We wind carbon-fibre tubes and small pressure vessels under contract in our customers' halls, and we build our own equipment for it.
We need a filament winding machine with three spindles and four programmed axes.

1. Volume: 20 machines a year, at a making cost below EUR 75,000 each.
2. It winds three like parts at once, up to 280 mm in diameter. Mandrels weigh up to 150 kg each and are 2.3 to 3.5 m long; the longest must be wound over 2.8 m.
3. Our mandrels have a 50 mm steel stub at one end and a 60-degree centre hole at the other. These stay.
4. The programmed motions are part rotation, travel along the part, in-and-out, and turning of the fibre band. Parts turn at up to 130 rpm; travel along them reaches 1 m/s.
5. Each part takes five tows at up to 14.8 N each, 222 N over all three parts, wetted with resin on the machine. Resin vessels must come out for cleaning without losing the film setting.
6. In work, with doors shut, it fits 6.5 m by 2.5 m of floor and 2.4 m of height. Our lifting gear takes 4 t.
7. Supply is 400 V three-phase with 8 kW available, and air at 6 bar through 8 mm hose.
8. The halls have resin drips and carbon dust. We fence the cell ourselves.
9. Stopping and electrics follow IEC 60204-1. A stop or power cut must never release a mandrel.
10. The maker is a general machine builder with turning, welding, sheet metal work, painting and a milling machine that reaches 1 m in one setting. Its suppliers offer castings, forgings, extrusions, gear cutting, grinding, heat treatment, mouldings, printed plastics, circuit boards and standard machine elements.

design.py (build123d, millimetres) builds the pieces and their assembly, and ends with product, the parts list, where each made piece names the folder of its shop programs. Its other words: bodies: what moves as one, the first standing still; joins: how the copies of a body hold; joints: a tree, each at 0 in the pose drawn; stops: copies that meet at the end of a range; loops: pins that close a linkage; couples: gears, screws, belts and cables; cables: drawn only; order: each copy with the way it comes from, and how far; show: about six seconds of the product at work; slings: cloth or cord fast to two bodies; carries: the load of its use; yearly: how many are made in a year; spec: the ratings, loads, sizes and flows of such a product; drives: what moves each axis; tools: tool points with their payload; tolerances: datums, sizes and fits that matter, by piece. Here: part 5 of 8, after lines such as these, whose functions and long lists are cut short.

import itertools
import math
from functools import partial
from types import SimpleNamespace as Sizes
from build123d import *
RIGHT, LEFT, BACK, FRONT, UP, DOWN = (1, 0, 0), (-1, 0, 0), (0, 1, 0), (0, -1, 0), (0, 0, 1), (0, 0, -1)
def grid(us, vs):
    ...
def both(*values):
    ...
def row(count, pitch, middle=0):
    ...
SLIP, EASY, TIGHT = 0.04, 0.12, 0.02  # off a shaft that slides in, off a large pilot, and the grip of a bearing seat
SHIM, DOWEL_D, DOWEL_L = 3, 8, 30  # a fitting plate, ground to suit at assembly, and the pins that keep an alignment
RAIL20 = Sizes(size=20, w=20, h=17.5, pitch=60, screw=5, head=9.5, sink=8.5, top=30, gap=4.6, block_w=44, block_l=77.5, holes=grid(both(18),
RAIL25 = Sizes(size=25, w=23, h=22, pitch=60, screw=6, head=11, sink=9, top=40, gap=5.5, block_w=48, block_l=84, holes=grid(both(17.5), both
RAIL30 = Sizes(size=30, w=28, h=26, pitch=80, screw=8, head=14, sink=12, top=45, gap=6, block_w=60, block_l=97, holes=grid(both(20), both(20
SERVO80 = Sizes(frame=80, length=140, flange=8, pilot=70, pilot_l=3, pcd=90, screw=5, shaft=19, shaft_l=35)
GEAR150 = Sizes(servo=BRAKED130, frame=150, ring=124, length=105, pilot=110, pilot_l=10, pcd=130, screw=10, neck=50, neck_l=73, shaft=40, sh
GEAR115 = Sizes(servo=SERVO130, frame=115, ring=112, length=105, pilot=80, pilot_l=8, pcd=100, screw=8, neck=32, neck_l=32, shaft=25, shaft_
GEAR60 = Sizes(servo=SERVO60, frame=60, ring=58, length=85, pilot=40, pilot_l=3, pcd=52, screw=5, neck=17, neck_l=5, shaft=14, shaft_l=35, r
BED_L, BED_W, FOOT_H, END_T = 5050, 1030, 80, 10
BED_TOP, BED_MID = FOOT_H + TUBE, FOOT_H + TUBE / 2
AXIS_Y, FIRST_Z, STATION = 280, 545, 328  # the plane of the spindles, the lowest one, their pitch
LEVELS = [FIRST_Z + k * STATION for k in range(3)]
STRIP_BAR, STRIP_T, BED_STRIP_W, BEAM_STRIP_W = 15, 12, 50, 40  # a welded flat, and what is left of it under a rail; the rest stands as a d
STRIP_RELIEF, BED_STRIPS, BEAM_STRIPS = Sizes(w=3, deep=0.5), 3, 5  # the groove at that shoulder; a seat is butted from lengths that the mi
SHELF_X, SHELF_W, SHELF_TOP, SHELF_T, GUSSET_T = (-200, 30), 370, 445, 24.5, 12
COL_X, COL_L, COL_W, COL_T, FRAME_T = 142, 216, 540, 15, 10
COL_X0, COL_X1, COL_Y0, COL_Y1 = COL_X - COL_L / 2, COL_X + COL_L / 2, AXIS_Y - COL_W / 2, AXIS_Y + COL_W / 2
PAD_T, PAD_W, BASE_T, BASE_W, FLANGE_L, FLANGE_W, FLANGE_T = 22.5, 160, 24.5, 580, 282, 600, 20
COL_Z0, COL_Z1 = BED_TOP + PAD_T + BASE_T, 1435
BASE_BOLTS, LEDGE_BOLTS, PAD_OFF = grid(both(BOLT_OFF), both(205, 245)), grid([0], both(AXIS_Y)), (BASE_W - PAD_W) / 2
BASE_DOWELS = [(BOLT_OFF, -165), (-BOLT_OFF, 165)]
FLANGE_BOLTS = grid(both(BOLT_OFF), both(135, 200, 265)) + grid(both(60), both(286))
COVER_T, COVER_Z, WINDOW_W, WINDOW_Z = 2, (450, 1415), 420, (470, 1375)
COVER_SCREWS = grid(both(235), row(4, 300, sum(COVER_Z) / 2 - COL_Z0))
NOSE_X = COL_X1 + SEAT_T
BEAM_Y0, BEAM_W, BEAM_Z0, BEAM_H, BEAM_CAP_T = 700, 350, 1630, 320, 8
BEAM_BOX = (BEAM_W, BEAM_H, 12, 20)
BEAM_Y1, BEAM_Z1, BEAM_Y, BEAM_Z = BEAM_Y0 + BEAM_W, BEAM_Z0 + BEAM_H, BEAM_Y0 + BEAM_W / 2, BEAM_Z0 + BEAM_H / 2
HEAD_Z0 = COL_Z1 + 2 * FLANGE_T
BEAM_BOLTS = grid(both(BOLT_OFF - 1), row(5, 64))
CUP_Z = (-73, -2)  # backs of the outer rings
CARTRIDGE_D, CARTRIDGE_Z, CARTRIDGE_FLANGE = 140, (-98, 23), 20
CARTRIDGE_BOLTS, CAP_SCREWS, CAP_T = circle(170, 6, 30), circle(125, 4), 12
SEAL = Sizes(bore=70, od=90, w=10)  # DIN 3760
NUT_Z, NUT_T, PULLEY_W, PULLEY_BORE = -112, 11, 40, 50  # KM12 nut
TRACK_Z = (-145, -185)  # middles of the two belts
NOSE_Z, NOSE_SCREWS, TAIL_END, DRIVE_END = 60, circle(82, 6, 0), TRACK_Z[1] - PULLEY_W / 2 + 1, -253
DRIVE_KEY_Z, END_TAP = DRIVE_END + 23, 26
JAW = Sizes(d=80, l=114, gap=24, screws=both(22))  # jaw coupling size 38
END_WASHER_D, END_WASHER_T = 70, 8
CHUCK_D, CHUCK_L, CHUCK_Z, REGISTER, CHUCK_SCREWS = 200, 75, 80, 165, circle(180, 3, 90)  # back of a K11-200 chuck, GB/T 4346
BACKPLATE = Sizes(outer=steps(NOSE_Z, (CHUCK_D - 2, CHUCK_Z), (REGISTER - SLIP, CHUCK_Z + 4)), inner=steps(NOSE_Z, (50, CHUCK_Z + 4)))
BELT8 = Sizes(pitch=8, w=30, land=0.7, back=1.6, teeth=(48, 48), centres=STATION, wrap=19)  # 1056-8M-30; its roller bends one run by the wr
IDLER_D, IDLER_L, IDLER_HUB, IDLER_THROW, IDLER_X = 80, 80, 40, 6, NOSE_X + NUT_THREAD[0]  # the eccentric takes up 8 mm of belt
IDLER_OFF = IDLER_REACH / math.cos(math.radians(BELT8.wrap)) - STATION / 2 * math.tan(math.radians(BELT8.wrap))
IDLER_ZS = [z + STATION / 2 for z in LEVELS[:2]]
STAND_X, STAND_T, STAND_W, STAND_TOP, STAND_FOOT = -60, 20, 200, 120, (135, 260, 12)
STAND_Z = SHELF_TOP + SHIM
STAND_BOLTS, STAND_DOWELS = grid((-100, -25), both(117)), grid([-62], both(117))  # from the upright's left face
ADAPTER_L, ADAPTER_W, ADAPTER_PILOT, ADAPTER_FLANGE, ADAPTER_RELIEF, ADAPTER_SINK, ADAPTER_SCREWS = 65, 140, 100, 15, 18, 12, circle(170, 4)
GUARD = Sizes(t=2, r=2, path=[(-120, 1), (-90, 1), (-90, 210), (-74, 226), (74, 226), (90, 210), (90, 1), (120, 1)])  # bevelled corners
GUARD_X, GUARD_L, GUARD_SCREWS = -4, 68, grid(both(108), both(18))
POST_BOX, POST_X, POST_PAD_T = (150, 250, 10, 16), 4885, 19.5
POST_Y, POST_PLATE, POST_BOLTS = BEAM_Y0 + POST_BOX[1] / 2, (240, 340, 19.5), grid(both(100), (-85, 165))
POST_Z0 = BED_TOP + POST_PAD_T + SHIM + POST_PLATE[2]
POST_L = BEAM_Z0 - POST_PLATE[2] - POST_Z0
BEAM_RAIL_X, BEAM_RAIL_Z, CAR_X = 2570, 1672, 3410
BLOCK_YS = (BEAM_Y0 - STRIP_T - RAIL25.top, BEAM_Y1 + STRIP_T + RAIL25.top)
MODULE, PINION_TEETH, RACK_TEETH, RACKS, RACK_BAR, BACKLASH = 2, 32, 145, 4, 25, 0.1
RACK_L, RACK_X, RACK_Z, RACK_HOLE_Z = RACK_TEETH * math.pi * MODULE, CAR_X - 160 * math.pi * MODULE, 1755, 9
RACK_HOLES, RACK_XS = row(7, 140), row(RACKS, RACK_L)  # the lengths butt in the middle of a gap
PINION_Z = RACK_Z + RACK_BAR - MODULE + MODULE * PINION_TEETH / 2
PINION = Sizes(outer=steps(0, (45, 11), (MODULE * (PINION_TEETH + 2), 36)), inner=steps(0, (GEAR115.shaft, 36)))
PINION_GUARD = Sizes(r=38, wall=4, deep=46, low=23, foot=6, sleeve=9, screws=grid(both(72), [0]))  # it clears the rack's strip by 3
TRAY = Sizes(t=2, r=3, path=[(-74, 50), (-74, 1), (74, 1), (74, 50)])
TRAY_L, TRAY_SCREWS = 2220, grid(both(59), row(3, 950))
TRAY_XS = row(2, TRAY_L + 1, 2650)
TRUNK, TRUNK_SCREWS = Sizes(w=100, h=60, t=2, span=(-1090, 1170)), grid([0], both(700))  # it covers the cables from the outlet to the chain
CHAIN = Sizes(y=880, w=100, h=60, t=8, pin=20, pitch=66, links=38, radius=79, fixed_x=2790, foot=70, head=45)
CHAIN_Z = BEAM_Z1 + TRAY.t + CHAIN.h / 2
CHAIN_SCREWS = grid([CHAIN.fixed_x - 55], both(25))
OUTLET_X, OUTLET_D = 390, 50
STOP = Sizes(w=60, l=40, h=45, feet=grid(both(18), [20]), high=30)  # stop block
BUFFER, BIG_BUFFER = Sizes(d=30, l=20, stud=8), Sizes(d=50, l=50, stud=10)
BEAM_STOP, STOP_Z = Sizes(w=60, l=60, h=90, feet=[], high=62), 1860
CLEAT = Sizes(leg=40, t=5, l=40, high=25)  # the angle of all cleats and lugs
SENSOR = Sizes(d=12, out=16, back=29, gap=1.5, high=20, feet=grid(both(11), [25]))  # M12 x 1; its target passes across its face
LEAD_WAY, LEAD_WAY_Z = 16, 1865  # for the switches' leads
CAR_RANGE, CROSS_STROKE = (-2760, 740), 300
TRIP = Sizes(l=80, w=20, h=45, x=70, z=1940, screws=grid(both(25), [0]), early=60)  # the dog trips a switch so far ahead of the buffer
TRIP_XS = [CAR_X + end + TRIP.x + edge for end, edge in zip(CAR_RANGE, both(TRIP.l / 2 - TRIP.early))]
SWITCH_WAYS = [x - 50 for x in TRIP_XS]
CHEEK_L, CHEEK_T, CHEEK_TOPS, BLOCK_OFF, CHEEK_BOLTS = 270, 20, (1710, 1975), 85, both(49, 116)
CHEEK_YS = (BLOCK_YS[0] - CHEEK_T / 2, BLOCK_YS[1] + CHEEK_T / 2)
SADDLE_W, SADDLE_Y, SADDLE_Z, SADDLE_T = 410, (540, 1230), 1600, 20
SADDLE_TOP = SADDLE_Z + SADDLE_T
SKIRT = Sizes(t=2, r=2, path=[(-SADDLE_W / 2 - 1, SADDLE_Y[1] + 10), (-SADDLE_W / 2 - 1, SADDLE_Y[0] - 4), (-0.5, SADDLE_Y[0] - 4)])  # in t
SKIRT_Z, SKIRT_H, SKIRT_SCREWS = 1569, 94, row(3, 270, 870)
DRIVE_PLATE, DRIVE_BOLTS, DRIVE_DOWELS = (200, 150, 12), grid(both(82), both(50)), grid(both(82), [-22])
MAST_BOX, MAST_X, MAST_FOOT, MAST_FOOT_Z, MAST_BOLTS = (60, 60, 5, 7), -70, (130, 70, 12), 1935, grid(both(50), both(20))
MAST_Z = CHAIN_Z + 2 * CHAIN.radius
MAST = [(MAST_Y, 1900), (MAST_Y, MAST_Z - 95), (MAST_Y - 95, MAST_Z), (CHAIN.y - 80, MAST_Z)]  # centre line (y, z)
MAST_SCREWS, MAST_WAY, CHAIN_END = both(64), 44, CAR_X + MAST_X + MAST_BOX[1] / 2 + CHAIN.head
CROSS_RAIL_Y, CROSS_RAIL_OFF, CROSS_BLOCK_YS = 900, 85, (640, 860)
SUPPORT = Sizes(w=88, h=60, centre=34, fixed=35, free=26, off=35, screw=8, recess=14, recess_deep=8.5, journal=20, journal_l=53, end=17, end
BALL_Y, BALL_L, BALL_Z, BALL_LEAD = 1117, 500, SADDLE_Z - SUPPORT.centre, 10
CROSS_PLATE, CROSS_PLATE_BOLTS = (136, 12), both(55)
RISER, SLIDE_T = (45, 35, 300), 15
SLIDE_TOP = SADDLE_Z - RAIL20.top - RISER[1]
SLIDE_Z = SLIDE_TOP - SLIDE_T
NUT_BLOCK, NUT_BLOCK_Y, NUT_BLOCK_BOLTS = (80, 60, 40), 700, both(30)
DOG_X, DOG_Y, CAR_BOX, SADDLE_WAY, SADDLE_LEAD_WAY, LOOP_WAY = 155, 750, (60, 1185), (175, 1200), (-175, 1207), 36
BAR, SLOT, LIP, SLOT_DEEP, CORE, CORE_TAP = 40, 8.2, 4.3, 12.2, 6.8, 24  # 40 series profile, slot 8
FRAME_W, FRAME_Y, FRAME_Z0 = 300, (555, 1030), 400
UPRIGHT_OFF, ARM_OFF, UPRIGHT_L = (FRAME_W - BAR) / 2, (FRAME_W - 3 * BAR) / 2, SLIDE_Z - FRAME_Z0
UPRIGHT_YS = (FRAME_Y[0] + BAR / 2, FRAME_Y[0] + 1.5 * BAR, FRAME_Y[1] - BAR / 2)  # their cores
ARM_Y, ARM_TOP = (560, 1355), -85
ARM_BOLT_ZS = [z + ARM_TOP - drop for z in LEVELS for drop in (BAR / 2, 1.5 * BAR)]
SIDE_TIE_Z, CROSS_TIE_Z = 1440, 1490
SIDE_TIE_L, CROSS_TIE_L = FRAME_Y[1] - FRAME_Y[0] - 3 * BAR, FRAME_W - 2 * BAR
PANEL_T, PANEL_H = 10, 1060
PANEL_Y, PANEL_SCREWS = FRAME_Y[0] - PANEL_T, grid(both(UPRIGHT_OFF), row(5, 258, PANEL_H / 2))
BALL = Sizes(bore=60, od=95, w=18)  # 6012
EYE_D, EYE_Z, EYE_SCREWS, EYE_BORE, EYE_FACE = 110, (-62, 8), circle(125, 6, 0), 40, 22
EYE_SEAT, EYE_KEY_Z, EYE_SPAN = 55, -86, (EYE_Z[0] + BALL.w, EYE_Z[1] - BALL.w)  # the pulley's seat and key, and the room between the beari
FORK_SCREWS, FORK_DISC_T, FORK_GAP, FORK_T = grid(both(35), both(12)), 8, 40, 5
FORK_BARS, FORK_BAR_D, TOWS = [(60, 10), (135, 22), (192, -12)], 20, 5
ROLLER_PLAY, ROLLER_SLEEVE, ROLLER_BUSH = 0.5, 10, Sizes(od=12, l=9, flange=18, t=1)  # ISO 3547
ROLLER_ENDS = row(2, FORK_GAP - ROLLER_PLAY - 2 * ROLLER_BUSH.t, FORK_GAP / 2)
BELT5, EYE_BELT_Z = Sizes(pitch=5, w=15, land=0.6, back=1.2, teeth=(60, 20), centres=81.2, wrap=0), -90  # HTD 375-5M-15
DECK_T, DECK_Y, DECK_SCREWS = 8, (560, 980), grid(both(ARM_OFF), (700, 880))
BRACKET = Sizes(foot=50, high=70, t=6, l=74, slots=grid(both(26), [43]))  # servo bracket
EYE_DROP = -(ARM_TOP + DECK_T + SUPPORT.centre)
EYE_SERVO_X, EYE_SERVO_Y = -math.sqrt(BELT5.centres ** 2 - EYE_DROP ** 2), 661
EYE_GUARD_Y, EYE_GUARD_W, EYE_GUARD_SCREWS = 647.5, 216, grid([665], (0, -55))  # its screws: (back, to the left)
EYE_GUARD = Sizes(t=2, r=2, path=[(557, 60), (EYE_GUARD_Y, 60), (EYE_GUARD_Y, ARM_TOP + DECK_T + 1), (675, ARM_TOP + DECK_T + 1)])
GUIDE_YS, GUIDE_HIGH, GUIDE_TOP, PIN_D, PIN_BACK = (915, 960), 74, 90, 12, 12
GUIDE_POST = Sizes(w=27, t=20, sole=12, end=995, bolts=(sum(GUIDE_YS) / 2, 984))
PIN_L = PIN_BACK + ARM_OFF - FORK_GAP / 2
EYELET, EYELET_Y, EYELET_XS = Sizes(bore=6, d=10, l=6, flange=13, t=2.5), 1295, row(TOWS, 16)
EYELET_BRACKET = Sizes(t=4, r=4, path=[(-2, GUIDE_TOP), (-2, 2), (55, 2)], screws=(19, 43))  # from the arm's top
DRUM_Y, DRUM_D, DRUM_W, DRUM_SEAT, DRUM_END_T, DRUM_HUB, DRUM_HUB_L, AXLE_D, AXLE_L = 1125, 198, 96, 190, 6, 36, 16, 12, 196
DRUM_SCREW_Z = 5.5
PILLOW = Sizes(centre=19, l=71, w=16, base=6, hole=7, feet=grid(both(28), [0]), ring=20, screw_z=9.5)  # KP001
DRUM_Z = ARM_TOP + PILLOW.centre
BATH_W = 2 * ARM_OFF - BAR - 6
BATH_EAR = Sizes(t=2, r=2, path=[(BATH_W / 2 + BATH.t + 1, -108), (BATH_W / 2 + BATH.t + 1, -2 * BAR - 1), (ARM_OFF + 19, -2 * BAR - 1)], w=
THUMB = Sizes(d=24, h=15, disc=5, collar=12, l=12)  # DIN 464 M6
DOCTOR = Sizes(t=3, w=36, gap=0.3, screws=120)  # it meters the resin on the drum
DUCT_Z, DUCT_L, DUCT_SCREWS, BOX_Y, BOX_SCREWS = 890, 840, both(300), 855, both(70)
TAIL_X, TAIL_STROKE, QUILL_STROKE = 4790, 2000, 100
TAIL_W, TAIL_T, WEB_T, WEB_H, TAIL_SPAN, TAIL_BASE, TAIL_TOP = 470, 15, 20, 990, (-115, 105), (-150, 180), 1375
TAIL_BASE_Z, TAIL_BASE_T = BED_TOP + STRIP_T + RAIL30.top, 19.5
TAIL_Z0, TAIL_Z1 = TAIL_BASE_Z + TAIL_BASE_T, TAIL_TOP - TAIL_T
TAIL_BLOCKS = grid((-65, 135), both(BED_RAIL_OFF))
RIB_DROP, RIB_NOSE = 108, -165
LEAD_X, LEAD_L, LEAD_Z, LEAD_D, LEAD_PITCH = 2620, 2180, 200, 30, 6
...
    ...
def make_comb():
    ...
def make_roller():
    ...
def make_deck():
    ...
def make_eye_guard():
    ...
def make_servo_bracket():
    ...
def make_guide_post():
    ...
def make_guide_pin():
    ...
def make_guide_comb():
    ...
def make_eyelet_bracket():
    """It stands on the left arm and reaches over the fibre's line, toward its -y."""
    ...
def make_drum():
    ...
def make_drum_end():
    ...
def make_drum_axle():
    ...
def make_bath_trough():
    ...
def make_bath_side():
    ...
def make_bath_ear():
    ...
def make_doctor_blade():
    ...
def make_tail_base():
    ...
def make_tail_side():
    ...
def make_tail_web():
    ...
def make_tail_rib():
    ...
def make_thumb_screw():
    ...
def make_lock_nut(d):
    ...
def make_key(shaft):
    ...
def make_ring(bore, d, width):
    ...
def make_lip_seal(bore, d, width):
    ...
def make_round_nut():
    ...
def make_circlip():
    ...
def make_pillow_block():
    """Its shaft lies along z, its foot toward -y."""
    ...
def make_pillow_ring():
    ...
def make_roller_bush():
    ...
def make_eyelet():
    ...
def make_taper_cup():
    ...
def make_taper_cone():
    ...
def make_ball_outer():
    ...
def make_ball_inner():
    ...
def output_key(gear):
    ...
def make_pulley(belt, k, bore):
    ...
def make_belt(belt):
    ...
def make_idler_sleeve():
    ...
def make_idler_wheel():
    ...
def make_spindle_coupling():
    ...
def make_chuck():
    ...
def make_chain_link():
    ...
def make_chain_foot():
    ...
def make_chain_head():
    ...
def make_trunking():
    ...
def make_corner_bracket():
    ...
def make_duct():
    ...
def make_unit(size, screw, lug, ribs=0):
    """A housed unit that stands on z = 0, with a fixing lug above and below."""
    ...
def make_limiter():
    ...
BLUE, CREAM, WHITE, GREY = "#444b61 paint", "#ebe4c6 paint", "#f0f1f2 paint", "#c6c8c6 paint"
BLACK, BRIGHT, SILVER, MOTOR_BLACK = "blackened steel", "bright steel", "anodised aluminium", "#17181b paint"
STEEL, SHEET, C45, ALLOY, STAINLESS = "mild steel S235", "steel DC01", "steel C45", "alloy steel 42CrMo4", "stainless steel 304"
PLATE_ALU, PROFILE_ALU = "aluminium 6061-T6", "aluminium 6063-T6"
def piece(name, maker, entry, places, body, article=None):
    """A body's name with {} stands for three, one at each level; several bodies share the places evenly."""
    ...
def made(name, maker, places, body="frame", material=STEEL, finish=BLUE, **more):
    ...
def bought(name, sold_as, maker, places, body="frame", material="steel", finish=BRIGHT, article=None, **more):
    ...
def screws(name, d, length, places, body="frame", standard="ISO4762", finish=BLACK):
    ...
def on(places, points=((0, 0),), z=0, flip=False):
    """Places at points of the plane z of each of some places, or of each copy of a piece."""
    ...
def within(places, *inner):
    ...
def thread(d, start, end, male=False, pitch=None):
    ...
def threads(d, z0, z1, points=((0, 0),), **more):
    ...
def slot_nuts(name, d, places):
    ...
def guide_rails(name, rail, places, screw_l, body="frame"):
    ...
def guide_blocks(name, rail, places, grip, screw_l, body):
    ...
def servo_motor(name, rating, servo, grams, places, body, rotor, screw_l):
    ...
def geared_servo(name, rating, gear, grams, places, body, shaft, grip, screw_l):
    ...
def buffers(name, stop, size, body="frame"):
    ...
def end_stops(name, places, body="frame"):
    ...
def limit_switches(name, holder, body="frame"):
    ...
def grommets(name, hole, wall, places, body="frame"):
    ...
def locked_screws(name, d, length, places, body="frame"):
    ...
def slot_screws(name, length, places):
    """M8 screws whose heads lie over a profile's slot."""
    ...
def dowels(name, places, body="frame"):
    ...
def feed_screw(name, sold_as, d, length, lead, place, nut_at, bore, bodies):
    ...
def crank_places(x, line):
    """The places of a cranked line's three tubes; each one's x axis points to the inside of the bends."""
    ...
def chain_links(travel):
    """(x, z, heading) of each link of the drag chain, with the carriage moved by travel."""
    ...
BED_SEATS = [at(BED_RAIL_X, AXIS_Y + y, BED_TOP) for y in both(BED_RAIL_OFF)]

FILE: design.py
made("Column front", make_column_front, at(0, COL_Y0 + COL_T, COL_Z0, FRONT))
made("Column back", make_column_back, at(0, COL_Y1, COL_Z0, FRONT))
made("Spindle wall", make_spindle_wall, at(COL_X1 - COL_T, AXIS_Y, COL_Z0, RIGHT))
made("Spindle seat", make_spindle_seat, at(COL_X1, AXIS_Y, LEVELS[1], RIGHT, UP))
made("Cover frame", make_cover_frame, at(COL_X0, AXIS_Y, COL_Z0, RIGHT))
made("Column cap", make_column_cap, at(COL_X, AXIS_Y, COL_Z1))
made("Belt cover", make_belt_cover, at(COL_X0 - COVER_T, AXIS_Y, COL_Z0, RIGHT), material=SHEET, finish=CREAM)
made("Bracket flange", make_bracket_flange, at(COL_X, AXIS_Y, COL_Z1 + FLANGE_T))
made("Bracket side", make_bracket_side, [at(x, COL_Y0, HEAD_Z0, RIGHT) for x in (COL_X0, COL_X1 - FRAME_T)])
made("Bracket hood", make_bracket_hood, at(COL_X, COL_Y0, HEAD_Z0, UP, BACK))
made("Bracket throat", make_bracket_throat, at(COL_X, COL_Y0, HEAD_Z0, UP, BACK))
made("Beam plate", make_beam_plate, at(COL_X, BEAM_Y0, BEAM_Z, FRONT))
screws("Column bolt", 12, 45, on("Column base", BASE_BOLTS, BASE_T))
screws("Ledge bolt", 10, 45, on("Column base", LEDGE_BOLTS, BASE_T))
dowels("Column dowel", on("Column base", BASE_DOWELS, -DOWEL_L / 2))
screws("Flange bolt", 10, 35, on("Column cap", FLANGE_BOLTS, flip=True))
screws("Cover screw", 5, 10, on("Belt cover", COVER_SCREWS, flip=True), standard="ISO7380", finish="zinc steel")
screws("Beam bolt", 12, 35, on("Beam plate", BEAM_BOLTS, FLANGE_T))

# ---------------------------------------------------------------- spindles and their drive
SPINDLES = [at(NOSE_X, AXIS_Y, z, RIGHT) for z in LEVELS]
TAPERS = within(SPINDLES, at(0, 0, CUP_Z[0], DOWN), at(0, 0, CUP_Z[1]))
PULLEYS = [SPINDLES[level] * Pos(0, 0, TRACK_Z[track]) for level, track in ((0, 0), (1, 0), (1, 1), (2, 1))]
PULLEY_BODIES, UPPER_SPINDLES = ["spindle 1", "spindle 2", "spindle 2", "spindle 3"], ["spindle 2", "spindle 3"]
STAND, SPINDLE_GEAR = at(STAND_X, AXIS_Y, FIRST_Z, RIGHT), at(STAND_X - ADAPTER_L, AXIS_Y, FIRST_Z, RIGHT)
made("Cartridge", make_cartridge, SPINDLES, material=C45, finish=BLACK)
bought("Taper cup", "taper roller bearing 30212, 60 x 110 x 23.75", make_taper_cup, TAPERS, material="bearing steel 100Cr6", grams=290)
bought("Taper cone", "taper roller bearing 30212, 60 x 110 x 23.75", make_taper_cone, TAPERS, "spindle {}", "bearing steel 100Cr6", grams=590)
made("Bearing cap", make_bearing_cap, within(SPINDLES, at(0, 0, CARTRIDGE_Z[0], DOWN), at(0, 0, CARTRIDGE_Z[1])), material=C45, finish=BLACK)
bought("Spindle seal", "shaft seal 70 x 90 x 10, FKM", partial(make_lip_seal, SEAL.bore, SEAL.od, SEAL.w), on("Bearing cap"), material="rubber FKM", finish="black rubber", grams=40)
screws("Cap screw", 6, 20, on("Bearing cap", CAP_SCREWS, CAP_T))
screws("Cartridge bolt", 10, 35, on(SPINDLES, CARTRIDGE_BOLTS, CARTRIDGE_FLANGE))
made("Drive spindle", make_drive_spindle, SPINDLES[0], "spindle 1", ALLOY, BRIGHT)
made("Spindle", make_spindle, SPINDLES[1:], UPPER_SPINDLES, ALLOY, BRIGHT)
made("Seal sleeve", make_seal_sleeve, SPINDLES, "spindle {}", ALLOY, BRIGHT)
bought("Spindle nut", "slotted round nut KM12, M60 x 2, self-locking", make_round_nut, on(SPINDLES, z=NUT_Z), "spindle {}", grams=170, threads=threads(60, 0, -NUT_T, pitch=2))
bought("Spindle pulley", "timing pulley HTD 8M, 48 teeth, 30 mm belt, bore 50, keyway", partial(make_pulley, BELT8, 0, PULLEY_BORE), PULLEYS, PULLEY_BODIES, finish=BLACK, grams=2700)
bought("Pulley key", "parallel key DIN 6885 A 14 x 9 x 32", partial(make_key, PULLEY_BORE), PULLEYS, PULLEY_BODIES, grams=29)
made("Pulley collar", make_pulley_collar, on(SPINDLES[0], z=TRACK_Z[1]) + on(SPINDLES[2], z=TRACK_Z[0]), ["spindle 1", "spindle 3"], C45, BLACK)
screws("Collar screw", 8, 12, within("Pulley collar", at(-25 - 12 + SLIP / 2, 0, 0, LEFT)), ["spindle 1", "spindle 3"], "ISO4026")
made("End washer", make_end_washer, on(SPINDLES[1:], z=TAIL_END - 1, flip=True), UPPER_SPINDLES, finish=BLACK)
screws("End screw", 12, 30, on("End washer", z=END_WASHER_T), UPPER_SPINDLES)
bought("Spindle belt", "timing belt round-tooth 8 mm, 30 wide, endless, 1056 long, 132 teeth, high-torque grade", partial(make_belt, BELT8),
       [at(NOSE_X + x, AXIS_Y, z, RIGHT, UP) for x, z in zip(TRACK_Z, LEVELS)], material="rubber", finish="black rubber", grams=150, flexible=True)
made("Idler stud", make_idler_stud, [at(COL_X1 - COL_T, AXIS_Y + IDLER_OFF, z + IDLER_THROW, LEFT) for z in IDLER_ZS])
IDLERS = [at(IDLER_X, AXIS_Y + IDLER_OFF, z, LEFT) for z in IDLER_ZS]
bought("Idler sleeve", "belt tension roller 80 x 80 with eccentric hub and sealed bearings", make_idler_sleeve, IDLERS, grams=900)
bought("Idler wheel", "belt tension roller 80 x 80 with eccentric hub and sealed bearings", make_idler_wheel, IDLERS, ["idler 1", "idler 2"], grams=1400)
screws("Idler screw", 12, 100, on(IDLERS, [(0, -IDLER_THROW)], IDLER_L))
made("Backplate", make_backplate, SPINDLES, "spindle {}", C45, BLACK)
screws("Backplate screw", 8, 40, on(SPINDLES, NOSE_SCREWS, BACKPLATE.outer[-1][1]), "spindle {}", "ISO10642")
bought("Chuck", "three-jaw scroll chuck K11-200, front mounted, GB/T 4346: recess 165, three M10 on 180", make_chuck, on(SPINDLES, z=CHUCK_Z), "spindle {}", grams=16000)
screws("Chuck screw", 10, 80, on("Chuck", CHUCK_SCREWS, CHUCK_L - 11), "spindle {}")
made("Stand shim", make_stand_shim, at(STAND_X, AXIS_Y, SHELF_TOP), finish=BLACK)
made("Stand foot", make_stand_foot, at(STAND_X, AXIS_Y, STAND_Z))
made("Stand upright", make_stand_upright, STAND)
made("Stand rib", make_stand_rib, [at(STAND_X, AXIS_Y + y + FRAME_T / 2, STAND_Z + STAND_FOOT[2], FRONT) for y in both((STAND_W - FRAME_T) / 2)])
locked_screws("Stand bolt", 10, 40, on("Stand foot", STAND_BOLTS, STAND_FOOT[2]))
dowels("Stand dowel", on("Stand foot", STAND_DOWELS, STAND_FOOT[2] - DOWEL_L))
made("Reducer adapter", make_reducer_adapter, STAND, finish=CREAM)
screws("Adapter screw", 8, 30, on(STAND, ADAPTER_SCREWS, -ADAPTER_FLANGE, True))
geared_servo("Spindle", "400 V 3 kW, 14.3 N m, 2000 rpm, with spring-applied brake 12 to 20 N m, 1.2 kJ a stop", GEAR150, (13500, 9000), SPINDLE_GEAR, "frame", ("spindle 1", "spindle rotor"), ADAPTER_L - ADAPTER_SINK, 65)
bought("Spindle coupling", "backlash-free jaw coupling 80 x 114, 325 N m, bores 40, keyed", make_spindle_coupling, on(SPINDLES[0], z=DRIVE_END - JAW.gap / 2), "spindle 1", finish=BLACK, grams=2900,
       threads=[thread(8, (-40, 0, z), (-20, 0, z)) for z in JAW.screws])
bought("Coupling key", "parallel key DIN 6885 A 12 x 8 x 40", partial(make_key, 40), on(SPINDLES[0], z=DRIVE_KEY_Z) + on(SPINDLE_GEAR, z=output_key(GEAR150)), "spindle 1", grams=19)
screws("Coupling screw", 8, 16, within("Spindle coupling", *[at(-20 - 16 + SLIP / 2, 0, z, LEFT) for z in JAW.screws]), "spindle 1", "ISO4026")
made("Coupling guard", make_coupling_guard, at(GUARD_X, AXIS_Y, SHELF_TOP, UP, BACK), material=SHEET, finish=CREAM)
screws("Guard screw", 6, 12, on("Coupling guard", GUARD_SCREWS, GUARD.t), standard="ISO7380")

# ---------------------------------------------------------------- post and beam
made("Post", make_post, at(POST_X, POST_Y, POST_Z0))
made("Post plate", make_post_plate, [at(POST_X, POST_Y, z - POST_PLATE[2]) for z in (POST_Z0, BEAM_Z0)])
made("Post shim", make_post_shim, on("Post pad", z=POST_PAD_T), finish=BLACK)
screws("Post foot bolt", 12, 40, on(at(POST_X, POST_Y, POST_Z0), POST_BOLTS))
screws("Post head bolt", 12, 35, on(at(POST_X, POST_Y, POST_Z0 + POST_L), POST_BOLTS, flip=True))
made("Beam", make_beam, at(BEAM_CAP_T, BEAM_Y, BEAM_Z, RIGHT))
made("Beam cap", make_beam_cap, [at(x, BEAM_Y, BEAM_Z, RIGHT) for x in (0, BED_L - BEAM_CAP_T)])
made("Beam pad", make_beam_pad, at(BED_L - BEAM_CAP_T, BEAM_Y0, BEAM_Z, FRONT))
BEAM_SEATS = [at(BEAM_RAIL_X, BEAM_Y0, BEAM_RAIL_Z, FRONT), at(BEAM_RAIL_X, BEAM_Y1, BEAM_RAIL_Z, BACK, LEFT)]
made("Beam strip", make_beam_strip, on(BEAM_SEATS, grid(row(BEAM_STRIPS, RAIL25.length / BEAM_STRIPS), [0])))
made("Rack strip", make_rack_strip, [at(RACK_X + x, BEAM_Y1, RACK_Z + RACK_HOLE_Z, BACK, LEFT) for x in RACK_XS])
made("Carriage stop", make_beam_stop, [at(CAR_X + end + edge, BEAM_Y1, STOP_Z, BACK, along) for end, edge, along in zip(CAR_RANGE, both(CHEEK_L / 2 + BIG_BUFFER.l), (DOWN, UP))])
made("Beam switch lug", make_switch_lug, [at(x, BEAM_Y1, TRIP.z - TRIP.w / 2 - SENSOR.gap - SENSOR.out, BACK) for x in TRIP_XS])
guide_rails("Beam rail", RAIL25, [at(BEAM_RAIL_X, BEAM_Y0 - STRIP_T, BEAM_RAIL_Z, FRONT), at(BEAM_RAIL_X, BEAM_Y1 + STRIP_T, BEAM_RAIL_Z, BACK)], 20)
made("Rack", make_rack, [at(RACK_X + x, BEAM_Y1 + STRIP_T + RACK_BAR, RACK_Z, FRONT) for x in RACK_XS], material=C45, finish=BRIGHT)
screws("Rack screw", 6, 35, on("Rack", grid(RACK_HOLES, [RACK_HOLE_Z]), flip=True))
buffers("Carriage", BEAM_STOP, BIG_BUFFER)
limit_switches("Carriage", "Beam switch lug")
made("Chain tray", make_chain_tray, [at(x, CHAIN.y, BEAM_Z1, UP, FRONT) for x in TRAY_XS], material=SHEET, finish=CREAM)
screws("Tray screw", 6, 12, on("Chain tray", TRAY_SCREWS, TRAY.t), standard="ISO7380")
bought("Trunking", "cable trunking 100 x 60 with lid", make_trunking, on("Chain tray", z=TRAY.t)[0], material="PVC", finish="black plastic", grams=1900)
screws("Trunking screw", 6, 16, on("Trunking", TRUNK_SCREWS, TRUNK.t), standard="ISO7380")
grommets("Beam grommet", OUTLET_D, BEAM_BOX[2], [at(OUTLET_X, CHAIN.y, BEAM_Z1), at(COL_X, BEAM_Y0, BEAM_Z, FRONT)])
grommets("Beam lead grommet", LEAD_WAY, BEAM_BOX[2], [at(x, BEAM_Y1, LEAD_WAY_Z, BACK) for x in SWITCH_WAYS])
DRAG_CHAIN, LINKS = "cable drag chain 50 x 84, pitch 66, radius 75", [f"link {k + 1}" for k in range(CHAIN.links)]
LINK_PLACES = [at(x, CHAIN.y, z, FRONT) * Rot(0, 0, heading) for x, z, heading in chain_links(0)]
bought("Chain foot", DRAG_CHAIN, make_chain_foot, at(CHAIN.fixed_x - CHAIN.foot, CHAIN.y, CHAIN_Z, FRONT), "frame", "PA6", "black plastic", grams=90)
bought("Chain link", DRAG_CHAIN, make_chain_link, LINK_PLACES, LINKS, "PA6", "black plastic", grams=90)
bought("Chain head", DRAG_CHAIN, make_chain_head, at(CHAIN_END, CHAIN.y, MAST_Z, FRONT, LEFT), "carriage", "PA6", "black plastic", grams=70)
screws("Chain foot screw", 6, 16, on(at(0, CHAIN.y, BEAM_Z1 + TRAY.t + 4), CHAIN_SCREWS))
screws("Chain head screw", 5, 10, on(at(CAR_X + MAST_X + MAST_BOX[1] / 2 + 4, CHAIN.y, MAST_Z, RIGHT), grid(MAST_SCREWS, [0])), "carriage")

# ---------------------------------------------------------------- carriage and cross-feed
CAR = Pos(CAR_X, 0, 0)
CARRIAGE_GEAR = at(CAR_X, BLOCK_YS[1] + CHEEK_T + DRIVE_PLATE[2], PINION_Z, FRONT)
CROSS_SERVO = at(CAR_X, SADDLE_Y[1] + CROSS_PLATE[1], BALL_Z, FRONT)

made("Saddle", make_saddle, at(CAR_X, 0, SADDLE_Z), "carriage")
made("Front cheek", make_front_cheek, at(CAR_X, BLOCK_YS[0], SADDLE_TOP, FRONT), "carriage")
made("Rear cheek", make_rear_cheek, at(CAR_X, BLOCK_YS[1] + CHEEK_T, SADDLE_TOP, FRONT), "carriage")
screws("Cheek bolt", 8, 35, on("Saddle", grid(CHEEK_BOLTS, CHEEK_YS), flip=True), "carriage")
guide_blocks("Carriage block", RAIL25, on("Beam rail", grid(row(2, 2 * BLOCK_OFF, CAR_X - BEAM_RAIL_X), [0])), CHEEK_T, 30, "carriage")
made("Skirt", make_skirt, [at(CAR_X, 0, SKIRT_Z, BACK, along) for along in (RIGHT, LEFT)], "carriage", SHEET, CREAM)
screws("Skirt screw", 5, 10, [CAR * at(x, y, SADDLE_Z + SADDLE_T / 2, up) for x, up in zip(both(SADDLE_W / 2 + SKIRT.t), (LEFT, RIGHT)) for y in SKIRT_SCREWS], "carriage", "ISO7380", "zinc steel")
made("Drive plate", make_drive_plate, CARRIAGE_GEAR * at(0, 0, DRIVE_PLATE[2], DOWN), "carriage")
locked_screws("Drive plate bolt", 8, 30, on("Drive plate", DRIVE_BOLTS, DRIVE_PLATE[2]), "carriage")
dowels("Drive dowel", on("Drive plate", DRIVE_DOWELS, DRIVE_PLATE[2] - DOWEL_L), "carriage")
geared_servo("Carriage", "400 V 2 kW, 6.4 N m, 3000 rpm", GEAR115, (8000, 6500), CARRIAGE_GEAR, "carriage", ("pinion", "carriage rotor"), DRIVE_PLATE[2], 25)
made("Pinion", make_pinion, on(CARRIAGE_GEAR, z=GEAR115.neck_l), "pinion", ALLOY, BLACK)
bought("Pinion key", "parallel key DIN 6885 A 8 x 7 x 28", partial(make_key, 25), on(CARRIAGE_GEAR, z=output_key(GEAR115)), "pinion", grams=11)
made("Pinion washer", make_pinion_washer, on("Pinion", z=PINION.outer[-1][1]), "pinion", finish=BLACK)
screws("Pinion screw", 8, 25, on("Pinion washer", z=END_WASHER_T), "pinion", "ISO10642")
made("Pinion guard", make_pinion_guard, at(CAR_X, BLOCK_YS[1], PINION_Z, FRONT), "carriage", "PA12", "black plastic")
bought("Limiter", "headed compression limiter for M6, 9 x 6, head 16 x 1.5", make_limiter, on("Pinion guard", PINION_GUARD.screws, PINION_GUARD.foot), "carriage", finish="zinc steel", grams=3)
screws("Pinion guard screw", 6, 16, on("Limiter", z=1.5), "carriage", "ISO7380")
made("Mast foot", make_mast_foot, at(CAR_X + MAST_X, BLOCK_YS[1] + CHEEK_T, MAST_FOOT_Z, BACK), "carriage")
for name, maker, place in zip(("Mast leg", "Mast knee", "Mast arm"), (make_mast_leg, make_mast_knee, make_mast_arm), crank_places(CAR_X + MAST_X, MAST)):
    made(name, maker, place, "carriage")
screws("Mast bolt", 8, 25, on("Mast foot", MAST_BOLTS, MAST_FOOT[2]), "carriage")
guide_rails("Cross rail", RAIL20, [CAR * at(x, CROSS_RAIL_Y, SADDLE_Z, DOWN, BACK) for x in both(CROSS_RAIL_OFF)], 16, "carriage")
guide_blocks("Cross block", RAIL20, on("Cross rail", grid([y - CROSS_RAIL_Y for y in CROSS_BLOCK_YS], [0])), RISER[1] + SLIDE_T, 55, "slide")
feed_screw("Ball", "ball screw and nut 25 x 10, thread 500 long, 29 kN", 25, BALL_L, BALL_LEAD, at(CAR_X, BALL_Y, BALL_Z, FRONT, LEFT), BALL_Y - NUT_BLOCK_Y, SERVO80.shaft,
           ("carriage", "ball screw", "slide"))
made("Cross motor plate", make_cross_motor_plate, at(CAR_X, SADDLE_Y[1], BALL_Z, BACK, LEFT), "carriage")
screws("Cross plate bolt", 8, 25, on("Cross motor plate", grid(CROSS_PLATE_BOLTS, [SUPPORT.centre + SADDLE_T / 2]), CROSS_PLATE[1]), "carriage")
servo_motor("Cross", "230 V 750 W, 2.4 N m, 3000 rpm", SERVO80, 2900, CROSS_SERVO, "carriage", "ball screw", 20)
end_stops("Cross", within("Saddle", *CROSS_STOPS), "carriage")
made("Switch bracket", make_switch_bracket, within("Saddle", *CROSS_SWITCHES), "carriage", finish=BLACK)
screws("Switch bracket screw", 6, 16, on("Switch bracket", SENSOR.feet, CLEAT.t), "carriage")
limit_switches("Cross", "Switch bracket", "carriage")
made("Trip dog", make_trip_dog, CAR * at(TRIP.x, BLOCK_YS[1], TRIP.z, FRONT), "carriage", finish=BLACK)
screws("Trip dog screw", 6, 30, on("Trip dog", TRIP.screws, -CHEEK_T, True), "carriage")
grommets("Saddle grommet", LOOP_WAY, SADDLE_T, on("Saddle", [SADDLE_WAY], SADDLE_T), "carriage")
grommets("Saddle lead grommet", LEAD_WAY, SADDLE_T, on("Saddle", [SADDLE_LEAD_WAY], SADDLE_T), "carriage")
bought("Carriage box", "plug-in terminal block, 12 ways, enclosed to IP65, 120 x 70 x 60", partial(make_unit, (70, 120, 60), 6, BOX_SCREWS[1]), CAR * at(*CAR_BOX, SADDLE_TOP, UP, BACK), "carriage", "ABS", "#9a9b98 plastic", grams=300)
screws("Carriage box screw", 6, 12, on("Carriage box", grid([0], BOX_SCREWS), 2), "carriage", "ISO7380")
made("Slide plate", make_slide_plate, at(CAR_X, 0, SLIDE_Z), "slide", PLATE_ALU, SILVER)
made("Riser", make_riser, [CAR * at(x, sum(CROSS_BLOCK_YS) / 2, SLIDE_TOP, UP, BACK) for x in both(CROSS_RAIL_OFF)], "slide", PLATE_ALU, SILVER)
made("Nut block", make_nut_block, at(CAR_X, NUT_BLOCK_Y - NUT_BLOCK[2], BALL_Z, BACK, LEFT), "slide", PLATE_ALU, SILVER)
screws("Nut block bolt", 8, 30, on("Slide plate", grid(NUT_BLOCK_BOLTS, [NUT_BLOCK_Y - NUT_BLOCK[2] / 2]), flip=True), "slide")
made("Stop dog", make_stop_dog, CAR * at(DOG_X, DOG_Y, SLIDE_TOP), "slide", finish=BLACK)
screws("Dog screw", 8, 60, on("Stop dog", STOP.feet, STOP.h), "slide")

# ---------------------------------------------------------------- head frame, eyes and resin baths
HEADS = [Pos(CAR_X, 0, z) for z in LEVELS]
EYES, EYE_GEARS = within(HEADS, at(0, PANEL_Y, 0, FRONT)), within(HEADS, at(EYE_SERVO_X, EYE_SERVO_Y, -EYE_DROP, FRONT))
DRUMS, SIDES = within(HEADS, at(0, DRUM_Y, DRUM_Z, RIGHT)), ((-1, LEFT), (1, RIGHT))
made("Front upright", make_front_upright, [CAR * at(x, FRAME_Y[0] + BAR, FRAME_Z0) for x in both(UPRIGHT_OFF)], "slide", PROFILE_ALU, SILVER)
made("Rear upright", make_rear_upright, [CAR * at(x, UPRIGHT_YS[2], FRAME_Z0) for x in both(UPRIGHT_OFF)], "slide", PROFILE_ALU, SILVER)
screws("Upright screw", 8, 35, on("Slide plate", grid(both(UPRIGHT_OFF), UPRIGHT_YS), SLIDE_T), "slide")
made("Head arm", make_head_arm, within(HEADS, *[at(x, ARM_Y[1], ARM_TOP - BAR, FRONT) for x in both(ARM_OFF)]), "slide", PROFILE_ALU, SILVER)
slot_screws("Arm", 55, [CAR * at(side * FRAME_W / 2, y, z, up) for side, up in SIDES for y in UPRIGHT_YS[1:] for z in ARM_BOLT_ZS])
slot_nuts("Arm nut", 8, on("Arm washer", z=-BAR))
made("Cross tie", make_cross_tie, [CAR * at(-CROSS_TIE_L / 2, y, CROSS_TIE_Z, RIGHT) for y in UPRIGHT_YS[::2]], "slide", PROFILE_ALU, SILVER)
slot_screws("Tie", 65, [CAR * at(side * FRAME_W / 2, y, CROSS_TIE_Z, up) for side, up in SIDES for y in UPRIGHT_YS[::2]])
made("Side tie", make_side_tie, [CAR * at(x, FRAME_Y[1] - BAR, SIDE_TIE_Z, FRONT) for x in both(UPRIGHT_OFF)], "slide", PROFILE_ALU, SILVER)
bought("Corner bracket", "die-cast corner bracket 40 x 40 for slot 8 profile", make_corner_bracket,
       [CAR * at(x, y, SIDE_TIE_Z + z, up) for y, z, up in ((FRAME_Y[1] - BAR, -BAR / 2, DOWN), (FRAME_Y[0] + 2 * BAR, BAR / 2, UP)) for x in both(UPRIGHT_OFF)], "slide", "aluminium", "#55585c paint", grams=45)
screws("Corner tie screw", 8, 16, on("Corner bracket", [(0, 26)], 6), "slide")
screws("Corner post screw", 8, 16, within("Corner bracket", at(0, 6, 26, BACK, UP)), "slide")
slot_nuts("Corner tie nut", 8, within("Corner bracket", at(0, 26, 0, UP, BACK)))
slot_nuts("Corner post nut", 8, on("Corner post screw", z=-6))
made("Eye panel", make_eye_panel, at(CAR_X, FRAME_Y[0], FRAME_Z0, FRONT), "slide", PLATE_ALU, CREAM)
screws("Panel screw", 6, 20, on("Eye panel", PANEL_SCREWS, PANEL_T), "slide", "ISO7380", "zinc steel")
slot_nuts("Panel nut", 6, within("Panel screw", at(0, 0, -PANEL_T, UP, BACK)))
made("Eye housing", make_eye_housing, EYES, "slide", PLATE_ALU, SILVER)
screws("Eye housing screw", 6, 16, on(EYES, EYE_SCREWS, EYE_Z[1]), "slide")
EYE_BEARINGS = within(EYES, at(0, 0, EYE_Z[0]), at(0, 0, EYE_Z[1] - BALL.w))
bought("Eye outer ring", "ball bearing 6012-2RS, 60 x 95 x 18", make_ball_outer, EYE_BEARINGS, "slide", "bearing steel 100Cr6", grams=200)
bought("Eye inner ring", "ball bearing 6012-2RS, 60 x 95 x 18", make_ball_inner, EYE_BEARINGS, "eye {}", "bearing steel 100Cr6", grams=220)
made("Eye shaft", make_eye_shaft, EYES, "eye {}", C45, BLACK)
made("Eye spacer", make_eye_spacer, EYES, "eye {}", finish=BLACK)
bought("Eye key", "parallel key DIN 6885 A 6 x 6 x 22", partial(make_key, EYE_SEAT), on(EYES, z=EYE_KEY_Z), "eye {}", grams=6)
bought("Eye circlip", "external circlip DIN 471 60 x 2", make_circlip, on(EYES, z=EYE_Z[0] - 0.05), "eye {}", "spring steel", BLACK, grams=13, flexible=True)
made("Fork disc", make_fork_disc, on(EYES, z=EYE_FACE), "eye {}", finish=BLACK)
made("Fork cheek", make_fork_cheek, within("Fork disc", *[at(x, 0, FORK_DISC_T, LEFT, UP) for x in (-FORK_GAP / 2, FORK_GAP / 2 + FORK_T)]), "eye {}", finish=BLACK)
screws("Fork screw", 5, 16, on("Fork disc", FORK_SCREWS, FORK_DISC_T), "eye {}")
BAR_SEATS = [at(-FORK_GAP / 2, up, FORK_DISC_T + ahead, RIGHT) for ahead, up in FORK_BARS]
made("Comb", make_comb, within("Fork disc", BAR_SEATS[0]), "eye {}", STAINLESS, "polished stainless steel")
made("Fork bar", make_fork_bar, within("Fork disc", BAR_SEATS[1]), "eye {}", STAINLESS, "polished stainless steel")
made("Roller", make_roller, within("Fork disc", BAR_SEATS[2]), "roller {}", STAINLESS, "polished stainless steel")
bought("Roller bush", "flanged polymer plain bush 10 x 12 x 9, dry running", make_roller_bush, within("Roller", at(0, 0, ROLLER_ENDS[0], DOWN), at(0, 0, ROLLER_ENDS[1])), "roller {}",
       "acetal (POM)", "#d9cf9c plastic", grams=1)
bought("Roller sleeve", "spacer sleeve 10 x 6.4 x 40, stainless, ground", partial(make_ring, 6.4, ROLLER_SLEEVE, FORK_GAP), on("Roller"), "eye {}", "stainless steel", "stainless steel", grams=15)
screws("Bar screw", 6, 60, on(within("Fork disc", *BAR_SEATS), z=-FORK_T, flip=True), "eye {}", finish="zinc steel")
piece("Bar nut", partial(make_lock_nut, 6), {"bought": "ISO7040 M6"}, on(within("Fork disc", *BAR_SEATS), z=FORK_GAP + FORK_T), "eye {}")
for name, k, bore, places, body in (("Eye pulley", 0, EYE_SEAT, on(EYES, z=EYE_BELT_Z), "eye {}"), ("Servo pulley", 1, GEAR60.shaft, on(EYE_GEARS, z=EYE_SERVO_Y - PANEL_Y + EYE_BELT_Z, flip=True), "eye drive {}")):
    bought(name, f"timing pulley HTD 5M, {BELT5.teeth[k]} teeth, 15 mm belt, bore {bore}", partial(make_pulley, BELT5, k, bore), places, body, "aluminium", SILVER,
           grams=(300, 45)[k], threads=[thread(5, (-bore / 2 - 6, 0, 15), (-bore / 2, 0, 15))])
    screws(f"{name} screw", 5, 6, within(name, at(SLIP / 2 - bore / 2 - 6, 0, 15, LEFT)), body, "ISO4026")
bought("Servo key", "parallel key DIN 6885 A 5 x 5 x 25", partial(make_key, GEAR60.shaft), on(EYE_GEARS, z=output_key(GEAR60)), "eye drive {}", grams=5)
bought("Eye belt", "timing belt round-tooth 5 mm, 15 wide, endless, 375 long, 75 teeth", partial(make_belt, BELT5),
       within(EYES, at(0, 0, EYE_BELT_Z, UP, (EYE_SERVO_X, -EYE_DROP, 0))), "slide", "rubber", "black rubber", grams=22, flexible=True)
made("Deck", make_deck, on(HEADS, z=ARM_TOP), "slide", finish=BLACK)
screws("Deck screw", 8, 18, on("Deck", DECK_SCREWS, DECK_T), "slide")
slot_nuts("Deck nut", 8, within("Deck screw", at(0, 0, -DECK_T, UP, BACK)))
made("Eye bracket", make_servo_bracket, within("Deck", at(EYE_SERVO_X, EYE_SERVO_Y, DECK_T, UP, LEFT)), "slide", finish=BLACK)
locked_screws("Eye bracket screw", 6, 16, on("Eye bracket", BRACKET.slots, BRACKET.t), "slide")
geared_servo("Eye", "230 V 400 W, 1.27 N m, 3000 rpm", GEAR60, (1300, 1100), EYE_GEARS, "slide", ("eye drive {}", "eye rotor {}"), BRACKET.t, 16)
made("Eye guard", make_eye_guard, within(HEADS, at(0, 0, 0, UP, BACK)), "slide", SHEET, MOTOR_BLACK)
screws("Eye guard screw", 5, 10, on("Eye guard", EYE_GUARD_SCREWS, ARM_TOP + DECK_T + EYE_GUARD.t), "slide", "ISO7380")
made("Guide post", make_guide_post, within(HEADS, at(-ARM_OFF - GUIDE_POST.t / 2, 0, ARM_TOP, RIGHT)), "slide", finish=BLACK)
screws("Post screw", 8, 22, on(HEADS, grid([-ARM_OFF], GUIDE_POST.bolts), ARM_TOP + GUIDE_POST.sole), "slide")
slot_nuts("Post nut", 8, within("Post screw", at(0, 0, -GUIDE_POST.sole, UP, BACK)))
made("Guide pin", make_guide_pin, within(HEADS, *[at(-ARM_OFF - PIN_BACK, y, ARM_TOP + GUIDE_HIGH, RIGHT) for y in GUIDE_YS]), "slide", STAINLESS, "polished stainless steel")
screws("Guide screw", 6, 10, on(HEADS, grid([-ARM_OFF], GUIDE_YS), ARM_TOP + GUIDE_TOP), "slide", "ISO4026")
made("Guide comb", make_guide_comb, on("Guide pin", z=PIN_L), "slide", STAINLESS, "polished stainless steel")
screws("Guide comb screw", 6, 50, on("Guide comb", z=FORK_GAP), "slide", finish="zinc steel")
made("Eyelet bracket", make_eyelet_bracket, within(HEADS, at(-ARM_OFF, EYELET_Y, ARM_TOP, UP, BACK)), "slide", finish=BLACK)
locked_screws("Eyelet screw", 8, 16, on("Eyelet bracket", grid(EYELET_BRACKET.screws, [0]), EYELET_BRACKET.t), "slide")
slot_nuts("Eyelet nut", 8, within("Eyelet screw", at(0, 0, -EYELET_BRACKET.t)))
bought("Eyelet", "flanged ceramic thread eyelet 6 x 10, polished", make_eyelet, within(HEADS, *[at(x, EYELET_Y, ARM_TOP + GUIDE_HIGH, BACK) for x in EYELET_XS]), "slide", "ceramic", "#ece6da plastic", grams=2)
made("Bath trough", make_bath_trough, within(HEADS, at(0, DRUM_Y, ARM_TOP, UP, BACK)), "slide", STAINLESS, "stainless steel")
made("Bath side", make_bath_side, within(HEADS, *[at(side * BATH_W / 2, DRUM_Y, ARM_TOP, up, (0, side, 0)) for side, up in SIDES]), "slide", STAINLESS, "stainless steel")
made("Bath ear", make_bath_ear, within(HEADS, *[at(0, DRUM_Y, ARM_TOP, UP, along) for along in (LEFT, RIGHT)]), "slide", STAINLESS, "stainless steel")
bought("Bath screw", "knurled thumb screw DIN 464 M6 x 12, stainless", make_thumb_screw, on("Bath ear", [(ARM_OFF, 0)], -2 * BAR - BATH_EAR.t, True), "slide", "stainless steel", "stainless steel",
       grams=28, threads=threads(6, 0, -THUMB.l, male=True))
slot_nuts("Bath nut", 6, within("Bath screw", at(0, 0, -BATH_EAR.t, UP, BACK)))
made("Doctor blade", make_doctor_blade, on(HEADS, [(0, DRUM_Y)], ARM_TOP), "slide", STAINLESS, "stainless steel")
locked_screws("Doctor screw", 8, 16, on("Doctor blade", grid(both(ARM_OFF), [DOCTOR.screws]), DOCTOR.t), "slide")
slot_nuts("Doctor nut", 8, within("Doctor screw", at(0, 0, -DOCTOR.t, UP, BACK)))
made("Drum", make_drum, DRUMS, "drum {}", PLATE_ALU, "#8c8c86 anodised aluminium")
made("Drum end", make_drum_end, within(DRUMS, at(0, 0, -DRUM_W / 2, DOWN), at(0, 0, DRUM_W / 2)), "drum {}", PLATE_ALU, "#8c8c86 anodised aluminium")
made("Drum axle", make_drum_axle, DRUMS, "drum {}", STAINLESS, "stainless steel")
screws("Drum screw", 5, 12, within("Drum end", at((AXLE_D - SLIP) / 2 + 12, 0, DRUM_SCREW_Z, RIGHT)), "drum {}", "ISO4026")
PILLOWS, PILLOW_UNIT = within(HEADS, *[at(-side * ARM_OFF, DRUM_Y, DRUM_Z, up, (0, side, 0)) for side, up in SIDES]), "pillow block KP001, bore 12, stainless, sealed ball bearing"
bought("Pillow block", PILLOW_UNIT, make_pillow_block, PILLOWS, "slide", "stainless steel", "stainless steel", grams=90)
bought("Pillow ring", PILLOW_UNIT, make_pillow_ring, PILLOWS, "drum {}", "stainless steel", "stainless steel", grams=25,
       threads=[thread(4, (0, PILLOW.ring / 2, PILLOW.screw_z), (0, AXLE_D / 2, PILLOW.screw_z))])
screws("Pillow ring screw", 4, 4, within(PILLOWS, at(0, (AXLE_D - SLIP) / 2 + 4, PILLOW.screw_z, BACK)), "drum {}", "ISO4026")
screws("Axle screw", 6, 16, on(within(PILLOWS, at(0, PILLOW.base - PILLOW.centre, 0, BACK)), PILLOW.feet), "slide")
slot_nuts("Axle nut", 6, on("Axle screw", z=-PILLOW.base))
bought("Duct", "slotted wiring duct 30 x 30 with lid", make_duct, CAR * at(UPRIGHT_OFF, FRAME_Y[1] - BAR, DUCT_Z, FRONT), "slide", "PVC", "#a9adb3 plastic", grams=260)
screws("Duct screw", 6, 12, on("Duct", grid([0], DUCT_SCREWS), 2), "slide", "ISO7380")
slot_nuts("Duct nut", 6, within("Duct screw", at(0, 0, -2, UP, BACK)))
bought("Head box", "connector box, three power and three encoder couplers M17, each screened all round, 120 x 70 x 60", partial(make_unit, (70, 120, 60), 6, BOX_SCREWS[1]),
       CAR * at(UPRIGHT_OFF, BOX_Y, SIDE_TIE_Z - BAR / 2, DOWN), "slide", "aluminium", "#9a9b98 paint", grams=600)
screws("Head box screw", 6, 12, on("Head box", grid([0], BOX_SCREWS), 2), "slide", "ISO7380")
slot_nuts("Head box nut", 6, within("Head box screw", at(0, 0, -2, UP, BACK)))

# ---------------------------------------------------------------- tailstock
TAIL = Pos(TAIL_X, AXIS_Y, 0)
QUILLS, TAIL_GEAR = [TAIL * at(0, 0, z, LEFT) for z in LEVELS], at(TAIL_SERVO_X, AXIS_Y, LEAD_Z, RIGHT)
guide_rails("Bed rail", RAIL30, on(BED_SEATS, z=STRIP_T), 25)
guide_blocks("Tail block", RAIL30, on(TAIL, TAIL_BLOCKS, BED_TOP + STRIP_T), TAIL_BASE_T, 30, "tailstock")
guide_blocks("Stay block", RAIL25, at(TAIL_X + SHOE_BLOCK_X, BEAM_Y0 - STRIP_T, BEAM_RAIL_Z, FRONT), SHIM + SHOE[3], 25, "tailstock")
made("Tail base", make_tail_base, on(TAIL, z=TAIL_BASE_Z), "tailstock")
made("Tail side", make_tail_side, [TAIL * at(0, y, TAIL_Z0, FRONT) for y in (TAIL_T - TAIL_W / 2, TAIL_W / 2)], "tailstock")
made("Tail web", make_tail_web, TAIL * at(WEB_T, 0, TAIL_Z1, LEFT, UP), "tailstock")
made("Tail rib", make_tail_rib, [TAIL * at(0, 0, z - RIB_DROP) for z in LEVELS], "tailstock")
